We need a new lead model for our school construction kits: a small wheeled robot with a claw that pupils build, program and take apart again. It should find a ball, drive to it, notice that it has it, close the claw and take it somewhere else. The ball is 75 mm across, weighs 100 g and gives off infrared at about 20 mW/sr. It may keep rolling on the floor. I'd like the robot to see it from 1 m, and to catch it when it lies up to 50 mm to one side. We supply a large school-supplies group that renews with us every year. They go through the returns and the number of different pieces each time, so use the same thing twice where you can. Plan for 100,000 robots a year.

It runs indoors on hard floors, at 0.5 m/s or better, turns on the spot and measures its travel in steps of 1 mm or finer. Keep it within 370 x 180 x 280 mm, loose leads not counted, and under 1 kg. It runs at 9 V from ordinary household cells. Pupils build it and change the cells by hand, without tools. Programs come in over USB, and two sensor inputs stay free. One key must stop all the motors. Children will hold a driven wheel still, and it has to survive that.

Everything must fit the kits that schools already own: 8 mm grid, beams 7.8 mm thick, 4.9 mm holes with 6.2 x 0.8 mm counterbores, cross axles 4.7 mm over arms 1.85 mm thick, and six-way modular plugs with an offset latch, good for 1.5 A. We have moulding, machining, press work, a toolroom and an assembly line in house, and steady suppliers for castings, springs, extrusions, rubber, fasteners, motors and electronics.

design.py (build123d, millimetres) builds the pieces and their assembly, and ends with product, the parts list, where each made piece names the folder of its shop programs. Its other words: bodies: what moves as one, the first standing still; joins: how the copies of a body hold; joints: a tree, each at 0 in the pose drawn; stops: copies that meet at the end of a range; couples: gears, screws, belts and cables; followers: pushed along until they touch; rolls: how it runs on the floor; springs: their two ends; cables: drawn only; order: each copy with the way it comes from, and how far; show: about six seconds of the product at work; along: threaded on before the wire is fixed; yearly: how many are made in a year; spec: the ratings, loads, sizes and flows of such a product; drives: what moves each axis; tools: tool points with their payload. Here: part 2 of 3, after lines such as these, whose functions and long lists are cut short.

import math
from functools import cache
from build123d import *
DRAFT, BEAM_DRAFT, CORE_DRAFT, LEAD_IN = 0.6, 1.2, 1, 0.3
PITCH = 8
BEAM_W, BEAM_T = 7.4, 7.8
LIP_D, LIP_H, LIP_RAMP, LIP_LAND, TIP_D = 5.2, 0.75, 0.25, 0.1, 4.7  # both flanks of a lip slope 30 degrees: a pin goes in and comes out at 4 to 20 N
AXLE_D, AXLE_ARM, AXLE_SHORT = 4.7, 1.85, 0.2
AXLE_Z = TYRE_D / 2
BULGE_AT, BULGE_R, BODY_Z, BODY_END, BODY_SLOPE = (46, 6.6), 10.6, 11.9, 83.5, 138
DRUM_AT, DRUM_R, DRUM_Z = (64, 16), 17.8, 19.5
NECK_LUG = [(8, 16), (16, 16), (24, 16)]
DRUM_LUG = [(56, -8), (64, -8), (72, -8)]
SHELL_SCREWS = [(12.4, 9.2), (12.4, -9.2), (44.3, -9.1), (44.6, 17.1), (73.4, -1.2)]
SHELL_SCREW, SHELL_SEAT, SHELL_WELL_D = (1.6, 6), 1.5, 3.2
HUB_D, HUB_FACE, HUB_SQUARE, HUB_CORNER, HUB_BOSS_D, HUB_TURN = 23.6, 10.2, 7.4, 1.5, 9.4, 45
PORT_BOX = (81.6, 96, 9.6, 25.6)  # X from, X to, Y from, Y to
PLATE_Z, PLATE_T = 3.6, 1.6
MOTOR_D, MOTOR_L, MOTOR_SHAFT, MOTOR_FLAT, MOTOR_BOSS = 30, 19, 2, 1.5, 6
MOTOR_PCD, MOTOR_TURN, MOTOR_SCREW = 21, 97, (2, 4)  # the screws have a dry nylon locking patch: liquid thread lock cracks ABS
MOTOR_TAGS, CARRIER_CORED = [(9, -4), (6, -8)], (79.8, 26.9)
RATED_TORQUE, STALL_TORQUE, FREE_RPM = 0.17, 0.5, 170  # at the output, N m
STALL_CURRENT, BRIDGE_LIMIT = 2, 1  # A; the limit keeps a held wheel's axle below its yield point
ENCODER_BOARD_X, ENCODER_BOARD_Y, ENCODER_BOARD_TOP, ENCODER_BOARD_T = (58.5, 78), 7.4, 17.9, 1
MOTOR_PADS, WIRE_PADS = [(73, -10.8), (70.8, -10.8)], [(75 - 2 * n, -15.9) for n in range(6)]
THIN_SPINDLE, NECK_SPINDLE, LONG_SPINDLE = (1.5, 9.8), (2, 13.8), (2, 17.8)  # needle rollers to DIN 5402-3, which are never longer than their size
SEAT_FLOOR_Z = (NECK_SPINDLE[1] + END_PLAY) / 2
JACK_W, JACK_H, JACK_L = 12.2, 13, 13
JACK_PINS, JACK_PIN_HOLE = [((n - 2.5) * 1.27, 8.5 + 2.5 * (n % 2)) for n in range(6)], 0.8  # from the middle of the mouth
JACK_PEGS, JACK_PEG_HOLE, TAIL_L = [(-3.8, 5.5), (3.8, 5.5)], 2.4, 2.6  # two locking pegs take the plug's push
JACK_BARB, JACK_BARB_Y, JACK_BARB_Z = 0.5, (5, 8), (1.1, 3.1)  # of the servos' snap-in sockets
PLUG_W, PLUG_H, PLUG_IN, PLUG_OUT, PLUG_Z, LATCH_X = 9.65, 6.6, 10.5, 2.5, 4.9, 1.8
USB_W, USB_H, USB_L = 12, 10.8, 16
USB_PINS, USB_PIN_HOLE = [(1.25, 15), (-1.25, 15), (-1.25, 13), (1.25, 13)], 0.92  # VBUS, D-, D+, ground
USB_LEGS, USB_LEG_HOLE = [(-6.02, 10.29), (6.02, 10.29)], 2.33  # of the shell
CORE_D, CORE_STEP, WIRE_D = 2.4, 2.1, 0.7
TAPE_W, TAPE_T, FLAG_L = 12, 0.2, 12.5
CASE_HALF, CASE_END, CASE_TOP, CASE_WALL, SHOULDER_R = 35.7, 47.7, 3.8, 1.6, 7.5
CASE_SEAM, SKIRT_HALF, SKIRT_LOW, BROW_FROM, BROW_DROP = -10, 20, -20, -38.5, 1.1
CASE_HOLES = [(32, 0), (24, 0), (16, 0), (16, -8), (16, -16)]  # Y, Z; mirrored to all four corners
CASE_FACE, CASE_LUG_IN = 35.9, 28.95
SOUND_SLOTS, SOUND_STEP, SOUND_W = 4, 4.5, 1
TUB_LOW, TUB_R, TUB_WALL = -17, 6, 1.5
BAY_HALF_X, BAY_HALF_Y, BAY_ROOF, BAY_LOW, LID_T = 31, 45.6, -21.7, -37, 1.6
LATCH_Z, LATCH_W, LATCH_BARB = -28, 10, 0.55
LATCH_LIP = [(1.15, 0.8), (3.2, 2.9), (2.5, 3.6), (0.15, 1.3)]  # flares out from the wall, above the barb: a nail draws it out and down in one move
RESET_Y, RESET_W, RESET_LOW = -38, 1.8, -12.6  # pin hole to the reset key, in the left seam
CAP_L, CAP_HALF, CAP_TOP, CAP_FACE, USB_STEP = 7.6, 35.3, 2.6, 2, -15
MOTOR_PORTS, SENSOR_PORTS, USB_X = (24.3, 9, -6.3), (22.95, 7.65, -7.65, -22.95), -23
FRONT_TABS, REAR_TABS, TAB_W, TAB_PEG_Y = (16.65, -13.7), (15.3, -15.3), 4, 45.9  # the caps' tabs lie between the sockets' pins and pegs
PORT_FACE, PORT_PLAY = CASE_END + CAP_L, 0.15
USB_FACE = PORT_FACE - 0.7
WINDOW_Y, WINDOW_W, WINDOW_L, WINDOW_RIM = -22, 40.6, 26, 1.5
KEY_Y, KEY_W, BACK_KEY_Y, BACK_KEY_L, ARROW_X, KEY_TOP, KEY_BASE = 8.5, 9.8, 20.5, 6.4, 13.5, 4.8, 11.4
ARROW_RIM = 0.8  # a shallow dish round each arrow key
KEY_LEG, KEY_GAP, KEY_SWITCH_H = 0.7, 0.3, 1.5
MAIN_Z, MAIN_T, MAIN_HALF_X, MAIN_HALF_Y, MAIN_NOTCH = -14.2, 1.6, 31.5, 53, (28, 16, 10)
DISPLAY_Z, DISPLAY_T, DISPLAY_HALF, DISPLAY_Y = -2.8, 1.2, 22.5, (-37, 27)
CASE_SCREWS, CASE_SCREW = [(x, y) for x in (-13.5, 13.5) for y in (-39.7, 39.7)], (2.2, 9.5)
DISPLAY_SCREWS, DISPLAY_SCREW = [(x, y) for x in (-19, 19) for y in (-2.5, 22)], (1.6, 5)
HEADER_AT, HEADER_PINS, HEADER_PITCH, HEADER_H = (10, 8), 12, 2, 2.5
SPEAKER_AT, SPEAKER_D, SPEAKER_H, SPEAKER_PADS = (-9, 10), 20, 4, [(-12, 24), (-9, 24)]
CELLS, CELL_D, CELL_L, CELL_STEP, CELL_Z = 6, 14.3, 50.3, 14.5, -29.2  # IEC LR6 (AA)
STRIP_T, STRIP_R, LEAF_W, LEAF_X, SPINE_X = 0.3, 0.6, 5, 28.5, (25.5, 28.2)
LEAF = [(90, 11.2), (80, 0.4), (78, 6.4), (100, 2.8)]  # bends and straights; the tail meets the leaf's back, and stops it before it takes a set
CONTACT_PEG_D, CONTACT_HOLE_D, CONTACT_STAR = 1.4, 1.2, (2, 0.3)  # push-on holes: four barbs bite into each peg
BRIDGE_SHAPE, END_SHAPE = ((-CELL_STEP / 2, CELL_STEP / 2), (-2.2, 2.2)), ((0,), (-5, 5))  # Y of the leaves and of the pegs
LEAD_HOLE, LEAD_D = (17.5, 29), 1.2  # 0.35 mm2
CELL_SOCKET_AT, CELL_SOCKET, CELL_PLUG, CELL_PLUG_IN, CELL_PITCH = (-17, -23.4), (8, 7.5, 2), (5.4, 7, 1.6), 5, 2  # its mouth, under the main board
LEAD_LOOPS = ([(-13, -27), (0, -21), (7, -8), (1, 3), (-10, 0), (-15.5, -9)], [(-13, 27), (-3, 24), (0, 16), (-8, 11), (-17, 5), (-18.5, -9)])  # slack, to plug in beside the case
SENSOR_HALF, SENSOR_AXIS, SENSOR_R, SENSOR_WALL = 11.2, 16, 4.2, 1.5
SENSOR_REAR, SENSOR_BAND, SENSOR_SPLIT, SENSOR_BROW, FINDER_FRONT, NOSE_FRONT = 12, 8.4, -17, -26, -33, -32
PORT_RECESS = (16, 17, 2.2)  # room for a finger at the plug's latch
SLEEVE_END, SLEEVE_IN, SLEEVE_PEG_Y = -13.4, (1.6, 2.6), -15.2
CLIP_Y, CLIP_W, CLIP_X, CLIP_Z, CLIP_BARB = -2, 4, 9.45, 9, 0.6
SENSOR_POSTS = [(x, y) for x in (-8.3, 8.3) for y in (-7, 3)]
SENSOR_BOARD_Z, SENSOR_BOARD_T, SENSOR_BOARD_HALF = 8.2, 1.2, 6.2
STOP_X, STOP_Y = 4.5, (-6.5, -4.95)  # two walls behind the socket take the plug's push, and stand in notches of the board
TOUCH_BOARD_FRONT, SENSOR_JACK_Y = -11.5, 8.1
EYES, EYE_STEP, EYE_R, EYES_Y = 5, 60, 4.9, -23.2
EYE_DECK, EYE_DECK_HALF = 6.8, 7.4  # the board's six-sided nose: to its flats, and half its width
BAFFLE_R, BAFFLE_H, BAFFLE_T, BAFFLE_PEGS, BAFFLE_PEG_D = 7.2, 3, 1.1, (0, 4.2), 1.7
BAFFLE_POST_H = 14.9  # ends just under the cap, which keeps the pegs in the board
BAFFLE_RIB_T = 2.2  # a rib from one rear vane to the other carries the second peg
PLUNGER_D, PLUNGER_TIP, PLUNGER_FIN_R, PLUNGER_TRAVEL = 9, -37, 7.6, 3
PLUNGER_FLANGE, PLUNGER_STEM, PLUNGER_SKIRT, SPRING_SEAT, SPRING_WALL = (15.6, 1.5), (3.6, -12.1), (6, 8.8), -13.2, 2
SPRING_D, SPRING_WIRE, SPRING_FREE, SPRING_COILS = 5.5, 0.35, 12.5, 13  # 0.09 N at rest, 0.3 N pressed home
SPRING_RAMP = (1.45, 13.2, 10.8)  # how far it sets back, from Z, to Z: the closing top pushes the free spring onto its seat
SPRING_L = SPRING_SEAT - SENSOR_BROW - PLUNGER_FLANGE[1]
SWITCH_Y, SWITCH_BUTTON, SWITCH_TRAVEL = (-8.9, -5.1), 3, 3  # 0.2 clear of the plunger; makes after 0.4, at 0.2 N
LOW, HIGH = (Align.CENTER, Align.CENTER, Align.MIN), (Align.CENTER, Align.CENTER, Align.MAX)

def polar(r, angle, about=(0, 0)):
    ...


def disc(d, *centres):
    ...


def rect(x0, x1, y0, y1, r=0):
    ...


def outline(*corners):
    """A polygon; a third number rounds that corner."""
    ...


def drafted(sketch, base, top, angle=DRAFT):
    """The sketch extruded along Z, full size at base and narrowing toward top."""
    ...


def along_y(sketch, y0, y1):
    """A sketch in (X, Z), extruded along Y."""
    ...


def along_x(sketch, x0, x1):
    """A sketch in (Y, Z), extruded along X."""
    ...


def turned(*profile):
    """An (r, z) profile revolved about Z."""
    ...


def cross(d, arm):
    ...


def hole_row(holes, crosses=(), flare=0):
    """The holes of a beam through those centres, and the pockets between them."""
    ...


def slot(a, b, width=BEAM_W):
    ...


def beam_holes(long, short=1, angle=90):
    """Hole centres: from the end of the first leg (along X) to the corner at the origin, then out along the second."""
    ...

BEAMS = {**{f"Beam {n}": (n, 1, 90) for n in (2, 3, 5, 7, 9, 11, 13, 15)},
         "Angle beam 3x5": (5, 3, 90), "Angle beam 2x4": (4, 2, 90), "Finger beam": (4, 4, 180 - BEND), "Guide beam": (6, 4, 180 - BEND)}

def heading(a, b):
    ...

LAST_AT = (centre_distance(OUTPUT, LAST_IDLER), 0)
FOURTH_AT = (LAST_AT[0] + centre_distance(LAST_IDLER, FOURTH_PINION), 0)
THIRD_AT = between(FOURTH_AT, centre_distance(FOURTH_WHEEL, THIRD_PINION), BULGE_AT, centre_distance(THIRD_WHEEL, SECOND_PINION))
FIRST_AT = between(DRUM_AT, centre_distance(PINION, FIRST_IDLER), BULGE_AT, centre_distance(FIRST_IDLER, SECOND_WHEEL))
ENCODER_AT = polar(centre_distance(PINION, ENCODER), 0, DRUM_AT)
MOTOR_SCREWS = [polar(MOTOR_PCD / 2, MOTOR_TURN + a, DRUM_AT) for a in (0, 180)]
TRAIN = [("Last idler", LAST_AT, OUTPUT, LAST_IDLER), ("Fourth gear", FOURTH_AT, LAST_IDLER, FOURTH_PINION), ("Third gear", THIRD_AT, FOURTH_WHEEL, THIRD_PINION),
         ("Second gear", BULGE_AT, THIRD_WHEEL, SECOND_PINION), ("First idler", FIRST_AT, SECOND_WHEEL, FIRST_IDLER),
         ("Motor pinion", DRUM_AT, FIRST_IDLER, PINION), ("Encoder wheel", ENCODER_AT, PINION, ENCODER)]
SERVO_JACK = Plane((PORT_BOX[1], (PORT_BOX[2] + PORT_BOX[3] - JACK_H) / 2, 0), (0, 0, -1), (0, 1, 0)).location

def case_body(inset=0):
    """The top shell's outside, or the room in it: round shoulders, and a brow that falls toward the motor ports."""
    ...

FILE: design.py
def key_outline(kind, more=0):
    w = KEY_W / 2 + more
    if kind == "arrow":
        return outline((-4 - more, -w - 1.4 - more, 1.2 + more), (6 + 2 * more, 0, 1.2 + more), (-4 - more, w + 1.4 + more, 1.2 + more))
    length = (KEY_W if kind == "enter" else BACK_KEY_L) / 2 + more
    return rect(-w, w, -length, length, 1.2 + more)


KEYS = [("enter", Pos(0, KEY_Y)), ("back", Pos(0, BACK_KEY_Y)), ("arrow", Pos(ARROW_X, KEY_Y)), ("arrow", Pos(-ARROW_X, KEY_Y) * Rot(0, 0, 180))]


def window_outline(more=0):
    return rect(-WINDOW_W / 2 - more, WINDOW_W / 2 + more, WINDOW_Y - WINDOW_L / 2 - more, WINDOW_Y + WINDOW_L / 2 + more, 1 + more)


def case_holes(side):
    """Two L-shaped rows of pin holes in that side of the top shell."""
    face = Plane((side * (CASE_FACE - BEAM_T / 2), 0, 0), (0, side, 0), (side, 0, 0)).location
    return [face * cut for end in (-1, 1) for cut in hole_row([(end * y, z) for y, z in CASE_HOLES], flare=0.07)]


def sound_slots():
    rows = [(n - (SOUND_SLOTS - 1) / 2) * SOUND_STEP for n in range(SOUND_SLOTS)]
    return [drafted(rect(-40, SHOULDER_R - CASE_HALF + 1, y - SOUND_W / 2, y + SOUND_W / 2), -5, CASE_TOP + 1, -DRAFT) for y in rows]


def make_case_top():
    ceiling, board_top = CASE_TOP - CASE_WALL, MAIN_Z + MAIN_T
    far, corner, foot = CASE_HOLES[0], CASE_HOLES[2], CASE_HOLES[-1]
    with BuildSketch() as ell:
        add(slot(far, corner))
        add(outline((corner[0] - BEAM_W / 2, 0), (foot[0] - 3.5, foot[1]), (foot[0] + 3.5, foot[1]), (corner[0] + BEAM_W / 2, 0)))
        add(disc(7, foot))
    with BuildPart() as lugs:
        add(along_x(rect(corner[0] - BEAM_W / 2, far[0] + BEAM_W / 2, 0, CASE_TOP), CASE_LUG_IN, CASE_FACE))
        add(case_body(CASE_WALL / 2), mode=Mode.INTERSECT)
        add(along_x(ell.sketch, CASE_LUG_IN, CASE_FACE))
        inner_draft = outline((CASE_LUG_IN - 1, 3), (CASE_LUG_IN, 3), (CASE_LUG_IN + 0.3, SKIRT_LOW - 1), (CASE_LUG_IN - 1, SKIRT_LOW - 1))
        add(along_y(inner_draft, 0, CASE_END), mode=Mode.SUBTRACT)
        mirror(about=Plane.XZ)
        mirror(about=Plane.YZ)
    with BuildPart() as p:
        add(case_body())
        add(case_body(CASE_WALL), mode=Mode.SUBTRACT)
        for end in (-1, 1):
            below_seam = outline((end * SKIRT_HALF, CASE_SEAM), (end * 60, CASE_SEAM), (end * 60, -30), (end * (SKIRT_HALF - 0.3), -30))
            add(along_x(below_seam, -40, 40), mode=Mode.SUBTRACT)
        add(lugs.part)
        for side in (-1, 1):
            add(case_holes(side), mode=Mode.SUBTRACT)
            for end in (-1, 1):  # room for the pins' lips
                relief = rect(side * (CASE_LUG_IN - 1.2), side * (CASE_LUG_IN + 0.05), end * (corner[0] - 2.5), end * (far[0] + 2.5))
                add(drafted(relief, ceiling - 0.5, LIP_D / 2 + 0.07, 0), mode=Mode.SUBTRACT)
        add(drafted(disc(4.9, *CASE_SCREWS), ceiling + 0.4, board_top))
        add(drafted(disc(4, *DISPLAY_SCREWS), ceiling + 0.4, DISPLAY_Z + DISPLAY_T))
        add(drafted(disc(0.85 * CASE_SCREW[0], *CASE_SCREWS), board_top, ceiling - 0.4, CORE_DRAFT), mode=Mode.SUBTRACT)
        add(drafted(disc(0.8 * DISPLAY_SCREW[0], *DISPLAY_SCREWS), DISPLAY_Z, ceiling + 0.6, 0), mode=Mode.SUBTRACT)
        add([drafted(s, ceiling - 0.1, CASE_TOP + 1, 0) for s in (window_outline(0.1), *[at * key_outline(kind, 0.2) for kind, at in KEYS])], mode=Mode.SUBTRACT)
        for recess in (window_outline(WINDOW_RIM), rect(-0.6, 0.6, WINDOW_Y, KEY_Y), rect(-6.4, 6.4, KEY_Y - 6.4, CASE_END + 2, 2)):
            add(drafted(recess, CASE_TOP - 0.3, CASE_TOP + 1, 0), mode=Mode.SUBTRACT)
        add([drafted(at * key_outline(kind, ARROW_RIM), CASE_TOP - 0.3, CASE_TOP + 1, 0) for kind, at in KEYS if kind == "arrow"], mode=Mode.SUBTRACT)
        add(sound_slots(), mode=Mode.SUBTRACT)
    return p.part


def make_window():
    ceiling = CASE_TOP - CASE_WALL
    with BuildPart() as p:
        add(drafted(window_outline(WINDOW_RIM), ceiling, ceiling - 1))
        add(drafted(window_outline(), ceiling, CASE_TOP - 0.3))
    return p.part


def key(kind):
    """A rubber key: it stands on the display board on two thin legs, which give, and its stub presses the switch between them."""
    foot, ceiling, half = DISPLAY_Z + DISPLAY_T, CASE_TOP - CASE_WALL, KEY_BASE / 2
    with BuildPart() as p:
        add(drafted(key_outline(kind), ceiling, KEY_TOP, 2))
        fillet(p.faces().sort_by(Axis.Z)[-1].edges(), 0.4)
        add(drafted(rect(-half, half, -half, half), foot, ceiling))
        add(drafted(rect(KEY_LEG - half, half - KEY_LEG, -KEY_BASE, KEY_BASE), foot, ceiling - 0.8), mode=Mode.SUBTRACT)
        add(drafted(disc(2.6), ceiling - 0.7, foot + KEY_SWITCH_H + KEY_GAP, 2))
    return p.part


def make_enter_key():
    return key("enter")


def make_back_key():
    return key("back")


def make_arrow_key():
    return key("arrow")


CELL_YS = [(n - (CELLS - 1) / 2) * CELL_STEP for n in range(CELLS)]
BRIDGES = [Pos(0, (CELL_YS[n] + CELL_YS[n + 1]) / 2, BAY_ROOF) * Rot(0, 0, 180 * (n % 2)) for n in range(CELLS - 1)]
END_CONTACTS = [Pos(0, y, BAY_ROOF) * Rot(0, 0, 180) for y in (CELL_YS[0], CELL_YS[-1])]
PEG_X = sum(SPINE_X) / 2


def tub_section(inset=0):
    half, low, top = CASE_HALF - 0.2 - inset, TUB_LOW + inset, CASE_SEAM + inset
    return outline((-half, top), (0.15 - half, low, TUB_R - inset), (half - 0.15, low, TUB_R - inset), (half, top))


def bay_outline(inset=0):
    return rect(inset - BAY_HALF_X, BAY_HALF_X - inset, inset - BAY_HALF_Y, BAY_HALF_Y - inset, max(3 - 2 * inset, 0.5))


def skirt_notch():
    return drafted(rect(-40, 40, -SKIRT_HALF - 0.25, SKIRT_HALF + 0.25), CASE_SEAM + 1, BAY_ROOF + TUB_WALL)


def reset_notch():
    return drafted(rect(MAIN_HALF_X, 40, RESET_Y - RESET_W / 2, RESET_Y + RESET_W / 2), CASE_SEAM + 1, RESET_LOW, CORE_DRAFT)


def make_case_body():
    floor, pit = TUB_LOW + TUB_WALL, BAY_ROOF + TUB_WALL
    pegs = [tuple((at * Pos(PEG_X, y)).position)[:2] for places, (_, ys) in ((BRIDGES, BRIDGE_SHAPE), (END_CONTACTS, END_SHAPE)) for at in places for y in ys]
    with BuildPart() as p:
        add(along_y(tub_section(), -CASE_END, CASE_END))
        add(drafted(rect(0.6 - CASE_HALF, CASE_HALF - 0.6, -SKIRT_HALF - 1.7, SKIRT_HALF + 1.7), floor + 2, BAY_ROOF))
        add(drafted(bay_outline(), floor - 0.5, BAY_LOW))
        add(along_y(tub_section(TUB_WALL), -CASE_END - 1, CASE_END + 1), mode=Mode.SUBTRACT)
        add(drafted(bay_outline(TUB_WALL), floor + 0.1, pit), mode=Mode.SUBTRACT)
        add([skirt_notch(), reset_notch()], mode=Mode.SUBTRACT)
        add(drafted(bay_outline(TUB_WALL - 0.1), BAY_LOW, BAY_ROOF), mode=Mode.SUBTRACT)
        add(drafted(disc(6.6, *CASE_SCREWS), pit - 0.1, MAIN_Z))
        add(drafted(disc(4.6, *CASE_SCREWS), BAY_ROOF, MAIN_Z - TUB_WALL), mode=Mode.SUBTRACT)
        add(drafted(disc(CASE_SCREW[0] + 0.2, *CASE_SCREWS), BAY_ROOF, MAIN_Z, 0), mode=Mode.SUBTRACT)
        add([drafted(rect(-10, 10, at.position.Y - 0.6, at.position.Y + 0.6), BAY_ROOF + 0.1, BAY_ROOF - 3.6) for at in BRIDGES])  # ribs between the cells
        add(drafted(disc(CONTACT_PEG_D, *pegs), BAY_ROOF + 0.1, BAY_ROOF - 1.4, 0))
        add(drafted(disc(1.6, *[(x, end * TAB_PEG_Y) for end, tabs in ((-1, FRONT_TABS), (1, REAR_TABS)) for x in tabs]), floor - 0.1, MAIN_Z - 0.1, 0))
        add(drafted(disc(4, *[(-LEAD_HOLE[0] - 0.7, end * LEAD_HOLE[1]) for end in (-1, 1)]), BAY_ROOF - 0.1, pit + 0.1, 0), mode=Mode.SUBTRACT)
        barb = [(-0.5, 0), (LATCH_BARB, 0), (LATCH_BARB, -0.4), (-0.5, -2.6)]  # for the lid
        add([along_y(outline(*[(side * (BAY_HALF_X + x), LATCH_Z + z) for x, z in barb]), -2.3, 2.3) for side in (-1, 1)])
    return p.part


def latch_window(side):
    return along_x(rect(-2.6, 2.6, LATCH_Z - 2.8, LATCH_Z + 0.1), side * BAY_HALF_X, side * 50)


def make_battery_lid():
    low = BAY_LOW - LID_T
    with BuildPart() as p:
        add(drafted(bay_outline(0.2), BAY_LOW, low))
        for side in (-1, 1):
            add(drafted(rect(side * (BAY_HALF_X - 2.8), side * (BAY_HALF_X - 1.55), 1.9 - BAY_HALF_Y, BAY_HALF_Y - 1.9), BAY_LOW - 0.1, BAY_LOW + 2))
            tab = [(-1, low), (1.3, low), (1.3, BAY_LOW), *[(x, LATCH_Z + z) for x, z in LATCH_LIP], (0.02, BAY_LOW), (-1, BAY_LOW)]
            add(along_y(outline(*[(side * (BAY_HALF_X + x), z) for x, z in tab]), -LATCH_W / 2, LATCH_W / 2))
            add(latch_window(side), mode=Mode.SUBTRACT)
    return p.part


def cap_outline(inset=0):
    return rect(inset - CAP_HALF, CAP_HALF - inset, TUB_LOW + inset, CAP_TOP - inset, TUB_R - inset)


def port_window(x, width, height):
    half, low = width / 2 + PORT_PLAY, MAIN_Z + MAIN_T - PORT_PLAY
    return drafted(rect(x - half, x + half, low, low + height + 2 * PORT_PLAY), 0, CAP_L + 1, 0)


def end_cap(ports, tabs, usb=None):
    """Z points away from the controller, Y up. Two tabs hook on pegs of the body."""
    floor = TUB_LOW + TUB_WALL
    with BuildPart() as p:
        add(drafted(cap_outline(), 0, CAP_L))
        fillet(p.faces().sort_by(Axis.Z)[-1].edges(), 1.4)
        add(drafted(cap_outline(1.4), 0, CAP_L - CAP_FACE), mode=Mode.SUBTRACT)
        add([port_window(x, JACK_W, JACK_H) for x in ports], mode=Mode.SUBTRACT)
        if usb:
            add(port_window(usb, USB_W, USB_H), mode=Mode.SUBTRACT)
            add(along_y(outline((-40, CAP_L - 0.7), (USB_STEP - 1, CAP_L - 0.7), (USB_STEP + 0.5, CAP_L + 0.1), (-40, CAP_L + 0.1)), -20, 5), mode=Mode.SUBTRACT)
        for x in tabs:
            add(drafted(rect(x - TAB_W / 2 - 0.15, x + TAB_W / 2 + 0.15, floor - 0.7, MAIN_Z - 0.05), CAP_L - 1, 0))
            add(drafted(rect(x - TAB_W / 2, x + TAB_W / 2, floor + 0.02, MAIN_Z - 0.15), 0, TAB_PEG_Y - CASE_END - 2))
            add(along_y(disc(1.7, (x, TAB_PEG_Y - CASE_END)), floor - 1, MAIN_Z), mode=Mode.SUBTRACT)
    return p.part


def make_front_cap():
    return end_cap(MOTOR_PORTS, FRONT_TABS, USB_X)


def make_rear_cap():
    return end_cap(SENSOR_PORTS, REAR_TABS)


def contact_reach(leaves, pegs):
    return max(max(leaves) + LEAF_W / 2, max(pegs) + CONTACT_PEG_D)


def contact(leaves, pegs):
    """A spine under the bay's roof. Each leaf runs down the end wall and folds back up to the cell."""
    with BuildSketch() as leaf:
        with BuildLine():
            ends = []
            for r in (STRIP_R, STRIP_R + STRIP_T):
                z = r - STRIP_R - STRIP_T
                root = run = Line((SPINE_X[1], z), (LEAF_X, z))
                for angle, length in LEAF:
                    bend = JernArc(run @ 1, run % 1, r, -angle)
                    run = Line(bend @ 1, bend @ 1 + bend % 1 * length)
                ends.append((root @ 0, run @ 1))
            for inner, outer in zip(*ends):
                Line(inner, outer)
        make_face()
    with BuildSketch() as holes:
        with Locations(*[(PEG_X, y) for y in pegs]):
            Circle(CONTACT_HOLE_D / 2)
            for turn in (-45, 45):
                Rectangle(*CONTACT_STAR, rotation=turn)
    reach = contact_reach(leaves, pegs)
    with BuildPart() as p:
        add(drafted(rect(*SPINE_X, -reach, reach), -STRIP_T, 0, 0))
        add([along_y(leaf.sketch, y - LEAF_W / 2, y + LEAF_W / 2) for y in leaves])
        add(drafted(holes.sketch, -1, 1, 0), mode=Mode.SUBTRACT)
    return p.part


def make_bridge_contact():
    return contact(*BRIDGE_SHAPE)


def make_end_contact():
    return contact(*END_SHAPE)


def board(corners, thickness, holes=()):
    with BuildPart() as p:
        extrude(outline(*corners), thickness)
        for d, *at in holes:
            with Locations(tuple(at)):
                Cylinder(d / 2, 4 * thickness, mode=Mode.SUBTRACT)
    return p.part


def main_board_corners():
    x, y, (deep, at, wide) = MAIN_HALF_X, MAIN_HALF_Y, MAIN_NOTCH
    quarter = [(x, at - wide / 2 - 1), (deep, at - wide / 2), (deep, at + wide / 2), (x, at + wide / 2 + 1), (x, y)]
    side = [(a, -b) for a, b in quarter[::-1]] + quarter
    return side + [(-a, -b) for a, b in side]


def box_corners(half, y0, y1):
    return [(-half, y0), (half, y0), (half, y1), (-half, y1)]


def socket_holes(x, y, way, holes=((JACK_PIN_HOLE, JACK_PINS), (JACK_PEG_HOLE, JACK_PEGS))):
    """The holes under a socket whose mouth lies at x, y, and whose body runs that way along Y."""
    return [(d, x + way * a, y + way * b) for d, places in holes for a, b in places]


MAIN_HOLES = [(CASE_SCREW[0] + 0.3, *at) for at in CASE_SCREWS]
DISPLAY_HOLES = [(DISPLAY_SCREW[0] + 0.2, *at) for at in DISPLAY_SCREWS]
FINDER_HOLES = [(BAFFLE_PEG_D - 0.1, 0, EYES_Y + y) for y in BAFFLE_PEGS]


def make_main_board():
    ports = [hole for way, row in ((1, MOTOR_PORTS), (-1, SENSOR_PORTS)) for x in row for hole in socket_holes(x, -way * PORT_FACE, way)]
    usb = socket_holes(USB_X, -USB_FACE, 1, ((USB_PIN_HOLE, USB_PINS), (USB_LEG_HOLE, USB_LEGS)))
    return board(main_board_corners(), MAIN_T, MAIN_HOLES + ports + usb)


def make_display_board():
    return board(box_corners(DISPLAY_HALF, *DISPLAY_Y), DISPLAY_T, DISPLAY_HOLES)


def make_display():
    with BuildPart() as p:
        add(drafted(rect(-21.5, 21.5, WINDOW_Y - 14.5, WINDOW_Y + 14.5), 0, 2.6, 0))
    return p.part


def make_speaker():
    r = SPEAKER_D / 2
    return turned((0, 0), (r / 2, 0), (r, -2), (r, -SPEAKER_H), (r - 1, -SPEAKER_H), (r / 3, 1 - SPEAKER_H), (0, 0.6 - SPEAKER_H))


def cell_plug_section(more=0):
    """A rib along one side keys the plug."""
    half, high = CELL_PLUG[0] / 2 + more, CELL_PLUG[2] / 2 + more
    return outline((-half, -high), (half, -high), (half, 0), (half + 0.5, 0), (half + 0.5, high), (-half, high))


def make_cell_socket():
    """Its mouth at y = 0 faces +Y."""
    width, length, height = CELL_SOCKET
    with BuildPart() as p:
        add(along_y(rect(-width / 2, width / 2, -height / 2, height / 2), -length, 0))
        add(along_y(cell_plug_section(0.02), -CELL_PLUG_IN, 0), mode=Mode.SUBTRACT)
        add(drafted(rect(-width, -CELL_PLUG[0] / 2, -3, -1.2), -0.5, 0.5, 0), mode=Mode.SUBTRACT)
    return p.part


def make_cell_plug():
    side = -CELL_PLUG[0] / 2
    with BuildPart() as p:
        add(along_y(cell_plug_section(), -CELL_PLUG_IN, CELL_PLUG[1] - CELL_PLUG_IN))
        add(drafted(outline((side + 0.2, -2.9), (side, -2.9), (side - 0.35, -1.7), (side - 0.35, -1.3), (side + 0.2, -1.3)), -0.4, 0.4, 0))  # its latch
    return p.part


def make_header():
    with BuildPart() as p:
        Box(2.5, HEADER_PINS * HEADER_PITCH, HEADER_H, align=HIGH)
        with GridLocations(0, HEADER_PITCH, 1, HEADER_PINS):
            Box(0.5, 0.5, HEADER_H + 4, align=HIGH)
    return p.part


def make_header_socket():
    height = DISPLAY_Z - HEADER_H - MAIN_Z - MAIN_T
    with BuildPart() as p:
        Box(2.5, HEADER_PINS * HEADER_PITCH + 0.5, height, align=LOW)
        with Locations((0, 0, height)), GridLocations(0, HEADER_PITCH, 1, HEADER_PINS):
            Box(0.46, 0.46, 4.5, align=HIGH, mode=Mode.SUBTRACT)
    return p.part


def socket_body():
    """6P6C modular socket: its mouth at y = 0 faces -Y, and it stands on z = 0."""
    top = PLUG_Z + PLUG_H / 2
    with BuildPart() as p:
        add(along_y(rect(-JACK_W / 2, JACK_W / 2, 0, JACK_H), 0, JACK_L))
        add(along_y(rect(-PLUG_W / 2 - 0.1, PLUG_W / 2 + 0.1, PLUG_Z - PLUG_H / 2 - 0.1, top + 0.1), 0, PLUG_IN), mode=Mode.SUBTRACT)
        add(along_y(rect(LATCH_X - 3, LATCH_X + 3, top, top + 1.5), 0, PLUG_IN), mode=Mode.SUBTRACT)
        add(along_y(rect(LATCH_X - 1.8, LATCH_X + 1.8, top, top + 2.6), 0, PLUG_IN), mode=Mode.SUBTRACT)
        add(along_y(rect(LATCH_X - 1.8, LATCH_X + 1.8, top, top + 3.4), 1.2, PLUG_IN), mode=Mode.SUBTRACT)
    return p.part


def make_socket():
    with BuildPart() as p:
        add(socket_body())
        with Locations(*JACK_PINS):
            Cylinder(0.23, TAIL_L, align=HIGH)
        with Locations(*JACK_PEGS):
            r = JACK_PEG_HOLE / 2 - 0.05
            add(turned((0, 0), (r, 0), (r, 0.5 - TAIL_L), (r - LEAD_IN, -TAIL_L), (0, -TAIL_L)))
    return p.part


def make_servo_socket():
    """The same socket with leads in place of pins, and a sprung barb on each side."""
    ledge, toe = JACK_BARB_Y
    with BuildPart() as p:
        add(socket_body())
        for side in (-1, 1):
            barb = [(-0.5, ledge), (JACK_BARB, ledge), (JACK_BARB, ledge + 0.5), (0, toe), (-0.5, toe)]
            add(drafted(outline(*[(side * (JACK_W / 2 + x), y) for x, y in barb]), *JACK_BARB_Z, 0))
    return p.part


def make_plug():
    top = PLUG_Z + PLUG_H / 2
    latch = [(PLUG_IN - 0.5, top - 0.1), (PLUG_IN - 0.5, top + 0.9), (1.9, top + 3.1), (1.25, top + 3.1), (1.25, top + 2.5), (-PLUG_OUT, top + 3),
             (-PLUG_OUT, top + 2.2), (1.25, top + 1.8), (PLUG_IN - 2, top + 0.4), (PLUG_IN - 2, top - 0.1)]
    latch[5:5] = [(0, top + 2.5)]
    with BuildPart() as p:
        add(along_y(rect(-PLUG_W / 2, PLUG_W / 2, PLUG_Z - PLUG_H / 2, top), -PLUG_OUT, PLUG_IN))
        add(along_x(outline(*latch), LATCH_X - 1.6, LATCH_X + 1.6))
    return p.part


def cable_tape(flag=0):
    """A strip of tape round a flat cable that runs along Z; its ends are stuck together as a flag."""
    width, thickness = 2 * CORE_STEP + CORE_D + 0.4, CORE_D + 0.6
    with BuildPart() as p:
        with BuildSketch():
            SlotOverall(width + 2 * TAPE_T, thickness + 2 * TAPE_T)
            if flag:
                add(rect(0, width / 2 + flag, -TAPE_T, TAPE_T))
            SlotOverall(width, thickness, mode=Mode.SUBTRACT)
        extrude(amount=TAPE_W / 2, both=True)
    return p.part


def make_cable_sleeve():
    return cable_tape()


def make_cable_flag():
    return cable_tape(FLAG_L)


def make_usb_socket():
    with BuildPart() as p:
        add(along_y(rect(-USB_W / 2, USB_W / 2, 0, USB_H), 0, USB_L))
        add(along_y(outline((-4.3, 1.5), (4.3, 1.5), (4.3, 7.8), (2.8, 9.3), (-2.8, 9.3), (-4.3, 7.8)), 0, 9), mode=Mode.SUBTRACT)
        add(along_y(rect(-2.8, 2.8, 3.8, 7), 1, 9))
        with Locations(*USB_PINS):
            Cylinder(0.3, TAIL_L, align=HIGH)
        with Locations(*[(*at, 1) for at in USB_LEGS]):
            Box(0.4, 1.8, TAIL_L + 1, align=HIGH)
    return p.part


# ---------------------------------------------------------------- sensors
def sensor_section(inset=0):
    half, r = SENSOR_HALF - inset, SENSOR_R - inset
    side = [(half - 0.15, SENSOR_AXIS - half, r), (half, SENSOR_AXIS), (half - 0.15, SENSOR_AXIS + half, r)]
    return outline(*side, *[(-x, *rest) for x, *rest in side[::-1]])


def sensor_window():
    """The opening for the plug in the rear wall, in a recess."""
    plug, (width, height, depth) = SENSOR_BOARD_Z + SENSOR_BOARD_T + PLUG_Z, PORT_RECESS
    rearward = Plane((0, 0, 0), (-1, 0, 0), (0, 1, 0)).location
    with BuildPart() as p:
        add(rearward * drafted(rect(-5.3, 5.3, plug - 3.7, plug + 7), SENSOR_BAND - 0.5, SENSOR_REAR, -CORE_DRAFT))
        add(rearward * drafted(rect(-width / 2, width / 2, SENSOR_AXIS - height / 2, SENSOR_AXIS + height / 2, 2), SENSOR_REAR - depth, SENSOR_REAR + 1, -CORE_DRAFT))
    return p.part


def clip_slot(side):
    """Open from below; the hook of the top shell catches under its roof."""
    outer, roof = CLIP_X + CLIP_BARB + 0.1, CLIP_Z + 0.05
    section = [(CLIP_X - 1.6, 3), (CLIP_X - 1.5, roof), (outer, roof), (outer + 0.03, roof - 1.3), (SENSOR_HALF + 1, roof - 1.3), (SENSOR_HALF + 1, 3)]
    return along_y(outline(*[(side * x, z) for x, z in section]), CLIP_Y - CLIP_W / 2 - 0.2, CLIP_Y + CLIP_W / 2 + 0.2)

def make_sensor_base():
    floor, low = SENSOR_AXIS - SENSOR_HALF + SENSOR_WALL, SENSOR_AXIS - SENSOR_HALF
    with BuildPart() as room:
        add(along_y(sensor_section(SENSOR_WALL), SENSOR_BROW, SENSOR_REAR))
        add(along_y(rect(-15, 15, SENSOR_AXIS, 30), SENSOR_BROW, SENSOR_REAR))
        add(along_x(outline((SENSOR_BAND - 0.2, floor - 1), (SENSOR_BAND + 0.1, 31), (20, 31), (20, floor - 1)), -16, 16), mode=Mode.SUBTRACT)
    with BuildPart() as posts:
        add(drafted(disc(4.2, *SENSOR_POSTS), low, SENSOR_AXIS, CORE_DRAFT))
        add(along_y(sensor_section(0.7), SENSOR_BROW, SENSOR_REAR), mode=Mode.INTERSECT)
    with BuildPart() as p:
        add(along_y(sensor_section(), SENSOR_SPLIT, SENSOR_REAR))
        fillet(p.faces().sort_by(Axis.Y)[-1].edges(), 1.2)
        add(room.part, mode=Mode.SUBTRACT)
        add(posts.part)
        r = BEAM_W / 2
        lug = outline((-PITCH - r, -r, r - 0.1), (PITCH + r, -r, r - 0.1), (PITCH + r, low + 1.3), (-PITCH - r, low + 1.3))
        add(along_x(lug, -BEAM_T / 2, BEAM_T / 2))
        add([Plane.YZ.location * Pos(-PITCH, 0) * cut for cut in hole_row(beam_holes(3))], mode=Mode.SUBTRACT)
        add([drafted(rect(x - 0.6, x + 0.6, -9, 6), floor - 0.1, SENSOR_BOARD_Z) for x in (-5.8, 5.8)])
        add([drafted(rect(side * STOP_X, side * 8, *STOP_Y), floor - 0.1, SENSOR_AXIS) for side in (-1, 1)])
        add(drafted(disc(1.7, (0, SLEEVE_PEG_Y)), floor - 0.1, floor + 1.2, 0))
        add(drafted(disc(2.05, *SENSOR_POSTS), SENSOR_AXIS - 3.1, SENSOR_AXIS, 0), mode=Mode.SUBTRACT)
        add(drafted(disc(1.7, *SENSOR_POSTS), SENSOR_AXIS - 3.1, floor + 2, 2), mode=Mode.SUBTRACT)
        add([sensor_window(), clip_slot(-1), clip_slot(1)], mode=Mode.SUBTRACT)
    return p.part


def make_sensor_top():
    ceiling, end = SENSOR_AXIS + SENSOR_HALF - SENSOR_WALL, SENSOR_BAND - 0.15
    barb, root, (back, knee, foot) = CLIP_X + CLIP_BARB, SENSOR_HALF - 1, SPRING_RAMP
    hook = [(CLIP_X - 1.25, ceiling + 0.3), (CLIP_X - 0.5, ceiling + 0.3), (root, ceiling - 1.3), (root, SENSOR_AXIS), (CLIP_X, SENSOR_AXIS), (CLIP_X, CLIP_Z),
            (barb, CLIP_Z), (barb, CLIP_Z - 0.4), (CLIP_X - 0.1, CLIP_Z - 1.8), (CLIP_X - 0.95, CLIP_Z - 1.8)]
    with BuildPart() as hooks:
        add([along_y(outline(*[(side * x, z) for x, z in hook]), CLIP_Y - CLIP_W, CLIP_Y + CLIP_W) for side in (-1, 1)])
        add(drafted(rect(-15, 15, CLIP_Y - CLIP_W / 2 - 0.2, CLIP_Y + CLIP_W / 2 + 0.2), ceiling + 1, 0, CORE_DRAFT), mode=Mode.INTERSECT)
    with BuildPart() as inner:
        add(drafted(disc(3.7, *SENSOR_POSTS), ceiling + 1, SENSOR_AXIS, BEAM_DRAFT))
        add(drafted(rect(-SENSOR_HALF, SENSOR_HALF, SPRING_SEAT - 0.1, SPRING_SEAT + SPRING_WALL + 0.15), ceiling + 1, SENSOR_AXIS))
        add(drafted(rect(-5, 5, SPRING_SEAT, SPRING_SEAT + SPRING_WALL), SENSOR_AXIS + 0.1, foot))
        add(along_x(outline((SPRING_SEAT, knee), (SPRING_SEAT, foot), (SPRING_SEAT + back, foot)), -6, 6), mode=Mode.SUBTRACT)
        add(along_y(slot((0, SENSOR_AXIS), (0, 5), PLUNGER_STEM[0] + 0.4), SPRING_SEAT - 1, SPRING_SEAT + SPRING_WALL + 1), mode=Mode.SUBTRACT)
        add(drafted(rect(-3, 3, 0, 1.2), ceiling + 1, SENSOR_BOARD_Z + SENSOR_BOARD_T + JACK_H + 0.05))  # holds the socket down
        add(drafted(disc(1.7, (0, SLEEVE_PEG_Y)), ceiling + 1, ceiling - 1.2, 0))
        add(along_y(sensor_section(0.7), SENSOR_BROW, SENSOR_REAR), mode=Mode.INTERSECT)
    with BuildPart() as p:
        add(along_y(sensor_section(), SENSOR_BROW, end))
        add(along_y(sensor_section(SENSOR_WALL), SENSOR_BROW, end), mode=Mode.SUBTRACT)
        add(drafted(rect(-15, 15, SENSOR_BROW, end), SENSOR_AXIS, SENSOR_AXIS + 15), mode=Mode.INTERSECT)
        add(inner.part)
        add(hooks.part)
        with Locations(*[(*at, SENSOR_AXIS) for at in SENSOR_POSTS]):
            add(turned((0, 0), (1, 0), (0.92, -2.6), (0.7, -3), (0, -3)))
    return p.part


def sensor_front(front):
    """What cap and nose share: the full section ahead of the top shell, its lower half back to the base, and a sleeve inside both."""
    with BuildPart() as p:
        add(along_y(sensor_section(), front, SENSOR_SPLIT))
        add(along_y(rect(-15, 15, SENSOR_AXIS, 30), SENSOR_BROW, 0), mode=Mode.SUBTRACT)
        add(along_y(sensor_section(SLEEVE_IN[0]), SENSOR_BROW - 0.1, SLEEVE_END))
        add(sleeve_room(SENSOR_BROW), mode=Mode.SUBTRACT)
        add(drafted(disc(1.9, (0, SLEEVE_PEG_Y)), 0, 30, 0), mode=Mode.SUBTRACT)
    return p.part


def sleeve_room(front, more=0):
    half = SENSOR_HALF - SLEEVE_IN[1] - 0.1 + more
    return Plane((0, SLEEVE_END + 0.1, SENSOR_AXIS), (1, 0, 0), (0, -1, 0)).location * drafted(rect(-half, half, -half, half, 2), 0, SLEEVE_END + 0.1 - front)


def make_finder_cap():
    with BuildPart() as p:
        add(sensor_front(FINDER_FRONT))
        fillet(p.faces().sort_by(Axis.Y)[0].edges(), 1.8)
        add(sleeve_room(FINDER_FRONT + SENSOR_WALL), mode=Mode.SUBTRACT)
    return p.part


FORWARD = Plane((0, 0, SENSOR_AXIS), (1, 0, 0), (0, -1, 0)).location  # Z along the plunger, toward the front


def nose_bore():
    plate, tip, bore = SENSOR_WALL - SENSOR_BROW, -NOSE_FRONT, PLUNGER_D / 2 + 0.15
    return FORWARD * turned((0, plate - 3), (6.6, plate - 3), (6.5, plate), (bore, tip - 1.6), (bore, tip), (0, tip))


def make_touch_nose():
    plate, tip, bore = SENSOR_WALL - SENSOR_BROW, -NOSE_FRONT, PLUNGER_D / 2 + 0.15
    with BuildPart() as p:
        add(sensor_front(-plate))
        fillet(p.faces().sort_by(Axis.Y)[0].edges(), 1)
        add(FORWARD * turned((0, plate - 0.1), (9.7, plate - 0.1), (bore + 1.7, tip), (0, tip)))
        add(nose_bore(), mode=Mode.SUBTRACT)
        add(FORWARD * drafted(cross(2 * PLUNGER_FIN_R + 0.4, 1.9), plate - 2, tip + 1, -DRAFT), mode=Mode.SUBTRACT)
    return p.part


def make_plunger():
    """Z points forward. Four fins run in the nose's slots; the tip takes a cross axle; the skirt round the spring is the stop."""
    flange, tip, r = -SENSOR_BROW, -PLUNGER_TIP, PLUNGER_D / 2
    back, stem = flange - PLUNGER_FLANGE[1], PLUNGER_STEM[0] / 2
    (inner, outer), stop = (d / 2 for d in PLUNGER_SKIRT), PLUNGER_TRAVEL - SPRING_SEAT
    with BuildPart() as p:
        add(drafted(cross(2 * PLUNGER_FIN_R, 1.6), flange, tip - 0.5))
        add(turned((0, flange), (10, flange), (PLUNGER_FIN_R, flange + 4), (r, tip - 1.5), (0, tip - 1.5)), mode=Mode.INTERSECT)
        add(turned((0, tip), (r - 0.15, tip, 0.7), (r, flange), (PLUNGER_FLANGE[0] / 2, flange), (PLUNGER_FLANGE[0] / 2, back),
                   (outer, back), (outer - 0.15, stop), (inner + 0.15, stop), (inner, back), (stem, back), (stem - 0.2, -PLUNGER_STEM[1]), (0, -PLUNGER_STEM[1])))
        add(drafted(cross(AXLE_D + 0.1, AXLE_ARM + 0.1), tip, flange + 0.5), mode=Mode.SUBTRACT)
    return p.part


def make_spring():
    with BuildPart() as p:
        Cylinder(SPRING_D / 2, SPRING_L, align=LOW)
        Cylinder(SPRING_D / 2 - SPRING_WIRE, SPRING_L, align=LOW, mode=Mode.SUBTRACT)
    return p.part


def make_switch():
    with BuildPart() as p:
        add(along_y(rect(-3.2, 3.2, SENSOR_BOARD_Z + SENSOR_BOARD_T, SENSOR_AXIS + 3.2), *SWITCH_Y))
        add(along_y(disc(3.1, (0, SENSOR_AXIS)), SWITCH_Y[0], SWITCH_Y[0] + 0.5 + SWITCH_TRAVEL), mode=Mode.SUBTRACT)
    return p.part


def make_switch_button():
    return along_y(disc(3, (0, SENSOR_AXIS)), SWITCH_Y[0] - SWITCH_BUTTON, SWITCH_Y[0] + 0.5)


def sensor_board_corners(*nose):
    """From the socket's mouth past the notch for the stop, and on round that nose."""
    half, inner, (front, rear) = SENSOR_BOARD_HALF, STOP_X - 0.15, STOP_Y
    notch = [(half, rear + 0.05), (inner + 0.4, rear + 0.05), (inner, rear - 0.1), (inner, front), (inner + 0.6, front - 0.4), (half, front - 0.4)]
    side = [(half, SENSOR_JACK_Y), *notch, *nose]
    return [(round(x, 2), round(y, 2)) for x, y in side + [(-x, y) for x, y in side[::-1]]]


def touch_board_corners():
    return sensor_board_corners((SENSOR_BOARD_HALF, TOUCH_BOARD_FRONT))


def finder_board_corners():
    slope = math.tan(math.radians(EYE_STEP))
    corner = EYE_DECK / math.sin(math.radians(EYE_STEP))
    flank = lambda x, way: (x, EYES_Y + way * (corner - x) * slope)
    return sensor_board_corners(flank(SENSOR_BOARD_HALF, 1), flank(EYE_DECK_HALF, 1), flank(EYE_DECK_HALF, -1), flank(corner / 2, -1))


def make_touch_board():
    return board(touch_board_corners(), SENSOR_BOARD_T, socket_holes(0, SENSOR_JACK_Y, -1))


def make_finder_board():
    return board(finder_board_corners(), SENSOR_BOARD_T, FINDER_HOLES + socket_holes(0, SENSOR_JACK_Y, -1))


def make_finder_baffle():
    """Six vanes under a roof give each phototransistor a sector of its own, and shade it from the ceiling."""
    near, far = (BAFFLE_PEGS[1] + way * BAFFLE_RIB_T / 2 for way in (-1, 1))
    spread = math.tan(math.radians(EYE_STEP / 2))
    with BuildSketch() as vanes:
        with PolarLocations(0, 3):
            Rectangle(2 * BAFFLE_R - 0.8, BAFFLE_T)
        add(outline((-near * spread, near), (near * spread, near), (far * spread, far), (-far * spread, far)))
    with BuildSketch() as roof:
        RegularPolygon(BAFFLE_R, 6)
    with BuildPart() as p:
        add(drafted(roof.sketch, BAFFLE_H, BAFFLE_H + BAFFLE_T))
        add(drafted(vanes.sketch, BAFFLE_H, 0))
        add(drafted(disc(2.4), BAFFLE_H + BAFFLE_T, BAFFLE_POST_H))
        with Locations(*[(0, y) for y in BAFFLE_PEGS]):
            r = BAFFLE_PEG_D / 2
            add(turned((0, 0), (r, 0), (r, -SENSOR_BOARD_T), (r - LEAD_IN, -SENSOR_BOARD_T - 0.4), (0, -SENSOR_BOARD_T - 0.4)))
    return p.part


# ---------------------------------------------------------------- standard parts
def screw(d, length, head_d, head_h, point):
    with BuildPart() as p:
        add(turned((0, head_h), (0.35 * head_d, head_h), (head_d / 2, 0.55 * head_h), (head_d / 2, 0),
                   (d / 2, 0), (d / 2, point - length), (max(d / 2 - point / 2, 0.15), -length), (0, -length)))
        add(drafted(cross(0.6 * head_d, 0.15 * head_d), head_h, 0.4 * head_h, 0), mode=Mode.SUBTRACT)
    return p.part


def tapping_screw(d, length):
    return screw(d, length, round(1.9 * d, 1), 0.83 * d, 0.8 * d)


def make_shell_screw():
    return tapping_screw(*SHELL_SCREW)


def make_case_screw():
    return tapping_screw(*CASE_SCREW)


def make_display_screw():
    return tapping_screw(*DISPLAY_SCREW)


def make_motor_screw():
    return screw(*MOTOR_SCREW, 4, 1.6, 0.25)


def roller(d, length):
    with BuildPart() as p:
        Cylinder(d / 2, length, align=LOW)
        chamfer(p.edges().filter_by(GeomType.CIRCLE), d / 10)
    return p.part


def make_thin_spindle():
    return roller(*THIN_SPINDLE)


def make_neck_spindle():
    return roller(*NECK_SPINDLE)


def make_long_spindle():
    return roller(*LONG_SPINDLE)


def make_cell():
    r, top = CELL_D / 2, CELL_L - 1.2
    return turned((0, 0), (r - 0.4, 0), (r, 0.5), (r, top - 0.5), (r - 0.4, top), (2.55, top), (2.55, CELL_L), (0, CELL_L))


# ---------------------------------------------------------------- placing pieces on the grid
LEFT, RIGHT, REAR, FRONT, UP, DOWN = Vector(1, 0, 0), Vector(-1, 0, 0), Vector(0, 1, 0), Vector(0, -1, 0), Vector(0, 0, 1), Vector(0, 0, -1)
OVER = Rot(180, 0, 0)
PLACES, BODIES, JOINS, GROUPS, JOINTS, COUPLES, DRIVES, CABLES, SOCKETS = {}, {"frame": []}, [], [], [], [], [], [], {}

PIN_HOLES = {**{piece: beam_holes(*form) for piece, form in BEAMS.items()},
             "Connector": [(-PITCH, 0), (0, 0), (PITCH, 0)],
             "Hub disc": [(*polar(PITCH, HUB_TURN + a), PITCH) for a in range(0, 360, 90)],
             "Gear shell": [*NECK_LUG, *[(*h, PITCH) for h in DRUM_LUG]],
             "Screw shell": [(*h, -PITCH) for h in DRUM_LUG],
             "Case top": [(side * 4 * PITCH, end * y, z) for side in (-1, 1) for end in (-1, 1) for y, z in CASE_HOLES],
             "Sensor base": [(0, n * PITCH, 0) for n in (-1, 0, 1)]}
SHANKS = {"Pin": [(0, 0, n * PITCH) for n in (-0.5, 0.5)],
          **{piece: [(0, 0, n * PITCH) for n in (-0.5, 0.5, 1.5)] for piece in ("Long pin", "Blue long pin")},
          "Connector": [(x, 0, z) for x in (-PITCH, PITCH) for z in (-PITCH, PITCH)]}


def cell(i, j, k):
    """A hole of the grid, counted from the middle of the wheel axle."""
    return Vector(i * PITCH, j * PITCH, AXLE_Z + k * PITCH)


def point(at, *xyz):
    return (at * Pos(*xyz)).position


def rounded(vector):
    return [round(v, 4) + 0.0 for v in vector]


def place(piece, at, body="frame", **joined):
    """One more copy of a piece. The keywords say how it is joined, and to which copies."""
    PLACES.setdefault(piece, []).append(at)
    name = f"{piece}-{len(PLACES[piece])}"
    BODIES.setdefault(body, []).append(name)
    JOINS.extend([name, other, how] for how, others in joined.items() for other in ([others] if isinstance(others, str) else others))
    return name


def kit(piece, at, along, toward, body="frame"):
    """A beam from its end or corner hole, or a connector from its middle. Beam holes and connector pins are square to both directions."""
    return place(piece, Plane(at, along, along.cross(toward)).location, body)


def pin(at, way, piece="Pin", body="frame"):
    """A pin whose short end is in the hole at that place, and that goes on that way."""
    return place(piece, Plane(at + way * PITCH / 2, REAR, way).location, body)


def pin_joins():
    """Every shank snaps into the hole that it lies in."""
    def spots(table):
        return [(tuple(round(v, 1) for v in point(at, *p)), f"{piece}-{n}")
                for piece, points in table.items() for n, at in enumerate(PLACES[piece], 1) for p in points]
    holes = dict(spots(PIN_HOLES))
    return [[shank, holder, "snap"] for shank, holder in sorted({(name, holes[spot]) for spot, name in spots(SHANKS) if spot in holes})]


def first(copy):
    return {"put": [copy]}


def step(way, *copies, travel=30):
    return {"put": list(copies), "from": rounded(way), "travel": travel}


def group(name, *steps):
    GROUPS.append({"group": name, "steps": list(steps)})
    return "@" + name


def hinge(name, at, axis=LEFT, on="frame", **more):
    JOINTS.append({"name": name, "type": "hinge", "on": on, "moves": name, "at": rounded(at), "axis": rounded(axis), **more})


def socket(name, at, piece="Socket", **joined):
    SOCKETS[name] = at, place(piece, at, **joined)
    return SOCKETS[name][1]


def cable(d, finish, points, start, end, strands=1, spacing=0, across=LEFT, flips=0):
    """Strands side by side through the points; they leave along start, arrive along end, and lie flat along across at both ends.
    Gives the cable's cross plane at each point."""
    points = [Vector(p) for p in points]
    ways = [start, *[((c - b).normalized() + (b - a).normalized()).normalized() for a, b, c in zip(points, points[1:], points[2:])], end]
    sides = [across]
    for way in ways[1:]:
        sides.append((sides[-1] - way * sides[-1].dot(way)).normalized())
    twist = (math.degrees(math.atan2(sides[-1].cross(across).dot(end), sides[-1].dot(across))) + 90) % 180 - 90 + 180 * flips
    sides = [side.rotate(Axis((0, 0, 0), way), twist * n / (len(ways) - 1)) for n, (side, way) in enumerate(zip(sides, ways))]
    for n in range(strands):
        off = (n - (strands - 1) / 2) * spacing
        CABLES.append({"d": d, "finish": finish, "through": [["frame", rounded(p + side * off), rounded(way)] for p, side, way in zip(points, sides, ways)]})
    return [Plane(p, side, way) for p, side, way in zip(points, sides, ways)]


# ---------------------------------------------------------------- units
CORE_COLOURS = "white", "black", "red", "green", "yellow", "blue"


def servo(name, hub, turn=0, **travel):
    """A servo that lies drum up and tail to the rear, with its output turned so far. Gives the group and its two hub discs."""
    at = Plane(hub, REAR, LEFT).location
    hinge(name, hub, **travel)
    turn -= HUB_TURN
    output = place("Output gear", at * Rot(0, 0, turn), name)
    discs = [place("Hub disc", at * Rot(0, 0, turn) * side, name, snap=output) for side in (Rot(), Rot(0, 0, 90) * OVER)]
    gears, turns, body, copy, centre = {}, {}, name, output, (0, 0)
    for piece, own_centre, wheel, pinion in TRAIN:
        way, own = heading(centre, own_centre), f"{name} {piece.lower()}"
        turn = way + 180 + 180 / pinion[1] + (way - turn) * wheel[1] / pinion[1]
        gears[piece], turns[piece] = place(piece, at * Pos(*own_centre) * Rot(0, 0, turn), own), turn
        hinge(own, point(at, *own_centre, pinion[3]))
        COUPLES.append({"follows": own, "drive": body, "ratio": -wheel[1] / pinion[1], "between": [gears[piece], copy]})
        body, copy, centre = own, gears[piece], own_centre
    carrier, shell = place("Carrier", at), place("Gear shell", at)
    can = place("Motor can", at * Pos(*DRUM_AT, PLATE_Z))
    shaft = place("Motor shaft", at * Pos(*DRUM_AT, PLATE_Z) * Rot(0, 0, turns["Motor pinion"]), f"{name} motor pinion", press=gears["Motor pinion"])
    DRIVES.append({"joint": name, "by": [can, shaft], "rated": RATED_TORQUE, "peak": STALL_TORQUE * BRIDGE_LIMIT / STALL_CURRENT, "speed": 6 * FREE_RPM})
    encoder_board = place("Encoder board", at * Plane((0, ENCODER_BOARD_Y - ENCODER_BOARD_T, 0), (1, 0, 0), (0, 1, 0)).location)
    encoder = group(f"{name} encoder", first(encoder_board), step(UP, place("Fork", at, solder=encoder_board)), step(UP, gears["Encoder wheel"]))
    motor = group(f"{name} motor", first(carrier),
                  step(RIGHT, can, shaft),
                  step(LEFT, *[place("Motor screw", at * Pos(*p, PLATE_Z + PLATE_T)) for p in MOTOR_SCREWS]),
                  step(LEFT, gears["Motor pinion"]),
                  step(LEFT, *[place("Thin spindle", at * Pos(*p, PLATE_Z)) for p in (FIRST_AT, ENCODER_AT)]),
                  step(LEFT, gears["First idler"]),
                  step(LEFT, encoder),
                  step(REAR, socket(name, at * SERVO_JACK, "Servo socket", snap=carrier)))
    spindles = [*[("Neck spindle", p) for p in (LAST_AT, FOURTH_AT, THIRD_AT)], ("Long spindle", BULGE_AT)]
    # the screw shell lies in a nest, and everything but the first hub disc is laid in from above until the gear shell closes it
    unit = group(f"{name} servo", first(place("Screw shell", at)),
                 step(LEFT, *[place(piece, at * Pos(*p, -SEAT_FLOOR_Z)) for piece, p in spindles]),
                 step(RIGHT, discs[1]),
                 step(LEFT, output),
                 step(LEFT, motor, travel=45),
                 *[step(LEFT, gears[piece]) for piece in ("Third gear", "Last idler", "Fourth gear", "Second gear")],
                 step(LEFT, shell, travel=45),
                 step(RIGHT, *[place("Shell screw", at * Pos(*p, -SHELL_SEAT) * OVER) for p in SHELL_SCREWS]),
                 step(LEFT, discs[0]))
    # motor leads beside the can to the board, and six wires from the board to the socket
    tag_z, board_back = PLATE_Z - MOTOR_L - 1.5, ENCODER_BOARD_Y - ENCODER_BOARD_T
    for (x, y), angle, pad, colour in zip(MOTOR_TAGS, (-54, -61), MOTOR_PADS, ("red", "black")):
        beside = [(*polar(MOTOR_D / 2 + r, angle, DRUM_AT), z) for r, z in ((-1.5, tag_z + 0.1), (0.2, tag_z + 1), (0.7, tag_z + 3), (0.7, -5), (0.7, PLATE_Z + PLATE_T))]
        way = [(DRUM_AT[0] + x, DRUM_AT[1] + y - 0.2, tag_z), *beside, (pad[0], board_back, -pad[1])]
        cable(WIRE_D, f"{colour} plastic", [point(at, *p) for p in way], DOWN, UP)
    for n, ((x, y), colour) in enumerate(zip(WIRE_PADS, CORE_COLOURS)):
        lane = 10.2 + WIRE_D * n
        way = [(PORT_BOX[1] - JACK_L, 12.6, 1.5 - n), (80.8, (lane + 12.6) / 2, 2 - 0.8 * n), (80.4, lane, PLATE_Z), (80.1, lane, 8),
               (77.5, lane - 0.5, 13), (x + 1.5, 9.5 + 0.4 * n, -y), (x, ENCODER_BOARD_Y, -y)]
        cable(WIRE_D, f"{colour} plastic", [point(at, *p) for p in way], FRONT, DOWN)
    return unit, discs


CONTROLLER_AT = Pos(cell(0, 7, 10))


def controller():
    at, board_top, display_top = CONTROLLER_AT, MAIN_Z + MAIN_T, DISPLAY_Z + DISPLAY_T
    top, body = place("Case top", at), place("Case body", at)
    main, display = place("Main board", at * Pos(0, 0, MAIN_Z)), place("Display board", at * Pos(0, 0, DISPLAY_Z))
    header = place("Header", at * Pos(*HEADER_AT, DISPLAY_Z), solder=display)
    display_unit = group("display", first(display),
                         step(UP, place("Display", at * Pos(0, 0, display_top), solder=display)),  # taped down, and only its tail is soldered
                         step(DOWN, header, place("Speaker", at * Pos(*SPEAKER_AT, DISPLAY_Z), glue=display)))
    upper = group("case top", first(top),
                  step(DOWN, place("Window", at, glue=top)),
                  *[step(DOWN, place(f"{kind.capitalize()} key", at * where)) for kind, where in KEYS],
                  step(DOWN, display_unit),
                  step(DOWN, *[place("Display screw", at * Pos(*p, DISPLAY_Z) * OVER) for p in DISPLAY_SCREWS]))
    inlet = at * Pos(*CELL_SOCKET_AT, MAIN_Z - CELL_SOCKET[2] / 2)
    cell_socket = place("Cell socket", inlet, solder=main)
    boards = group("main board", first(main),
                   step(DOWN, cell_socket),
                   step(UP, *[socket(port, at * Pos(x, -PORT_FACE, board_top), solder=main) for port, x in zip("ABC", MOTOR_PORTS)],
                        *[socket(port, at * Pos(x, PORT_FACE, board_top) * Rot(0, 0, 180), solder=main) for port, x in zip("4321", SENSOR_PORTS)],
                        place("USB socket", at * Pos(USB_X, -USB_FACE, board_top), solder=main),
                        place("Header socket", at * Pos(*HEADER_AT, board_top), solder=main, press=header)),  # its sprung contacts plug on the header
                   step(FRONT, place("Front cap", at * Plane((0, -CASE_END, 0), LEFT, FRONT).location)),
                   step(REAR, place("Rear cap", at * Plane((0, CASE_END, 0), RIGHT, REAR).location)),
                   step(REAR, place("Cell plug", inlet, snap=cell_socket), travel=10))
    for end, colour, loop in zip((-1, 1), ("red", "black"), LEAD_LOOPS):  # from the end contacts to the cell plug
        x, y = -LEAD_HOLE[0], end * LEAD_HOLE[1]
        hang = BAY_ROOF - STRIP_T - LEAD_D / 2
        way = [(-PEG_X, end * (CELL_YS[-1] - contact_reach(*END_SHAPE)), hang), (x - 4, y, hang), (x - 0.7, y, hang + 1.8), *[(*p, MAIN_Z - 4) for p in loop]]
        crimp = point(inlet, -end * CELL_PITCH / 2, CELL_PLUG[1] - CELL_PLUG_IN, 0)
        cable(LEAD_D, f"{colour} plastic", [*[point(at, *p) for p in way], crimp], LEFT, FRONT, across=UP)
    for (x, y), colour in zip(SPEAKER_PADS, ("red", "black")):
        way = [(x, SPEAKER_AT[1] + SPEAKER_D / 2 - 0.4, DISPLAY_Z - SPEAKER_H + 1), (x, y, DISPLAY_Z)]
        cable(WIRE_D, f"{colour} plastic", [point(at, *p) for p in way], REAR, UP)
    return group("controller", first(body),
                 step(DOWN, *[place("Bridge contact", at * p, press=body) for p in BRIDGES], *[place("End contact", at * p, press=body) for p in END_CONTACTS]),
                 step(UP, boards),
                 step(UP, upper),
                 step(DOWN, *[place("Case screw", at * Pos(*p, MAIN_Z - TUB_WALL) * OVER) for p in CASE_SCREWS]),
                 *[step(DOWN, place("Cell", at * Pos(0, y, CELL_Z) * Rot(0, 90 if n % 2 else -90, 0) * Pos(0, 0, -CELL_L / 2))) for n, y in enumerate(CELL_YS)],
                 step(DOWN, place("Battery lid", at, snap=body)))


def sensor_board(name, at):
    copy = place(f"{name.capitalize()} board", at * Pos(0, 0, SENSOR_BOARD_Z))
    return copy, step(UP, socket(name, at * Pos(0, SENSOR_JACK_Y, SENSOR_BOARD_Z + SENSOR_BOARD_T) * Rot(0, 0, 180), solder=copy))


TOUCH_AT, FINDER_AT = Pos(cell(0, -7, -1)), Pos(cell(4, 6, 23))


def touch_sensor():
    at = TOUCH_AT
    base = place("Sensor base", at)
    pcb, add_socket = sensor_board("touch", at)
    inside = group("touch board", first(pcb), add_socket, step(UP, place("Switch", at, solder=pcb), place("Switch button", at, "button")))
    nose = group("touch nose", first(place("Touch nose", at)),
                 step(REAR, place("Plunger", at * FORWARD, "plunger")),
                 step(REAR, place("Spring", at * FORWARD * Pos(0, 0, -SPRING_SEAT))))
    for name, travel in (("plunger", PLUNGER_TRAVEL), ("button", SWITCH_TRAVEL)):
        JOINTS.append({"name": name, "type": "slide", "on": "frame", "moves": name,
                       "at": rounded(point(at, 0, SPRING_SEAT, SENSOR_AXIS)), "axis": rounded(REAR), "range": [0, travel]})
    return group("touch sensor", first(base), step(UP, inside), step(UP, nose), step(UP, place("Sensor top", at, snap=base)))
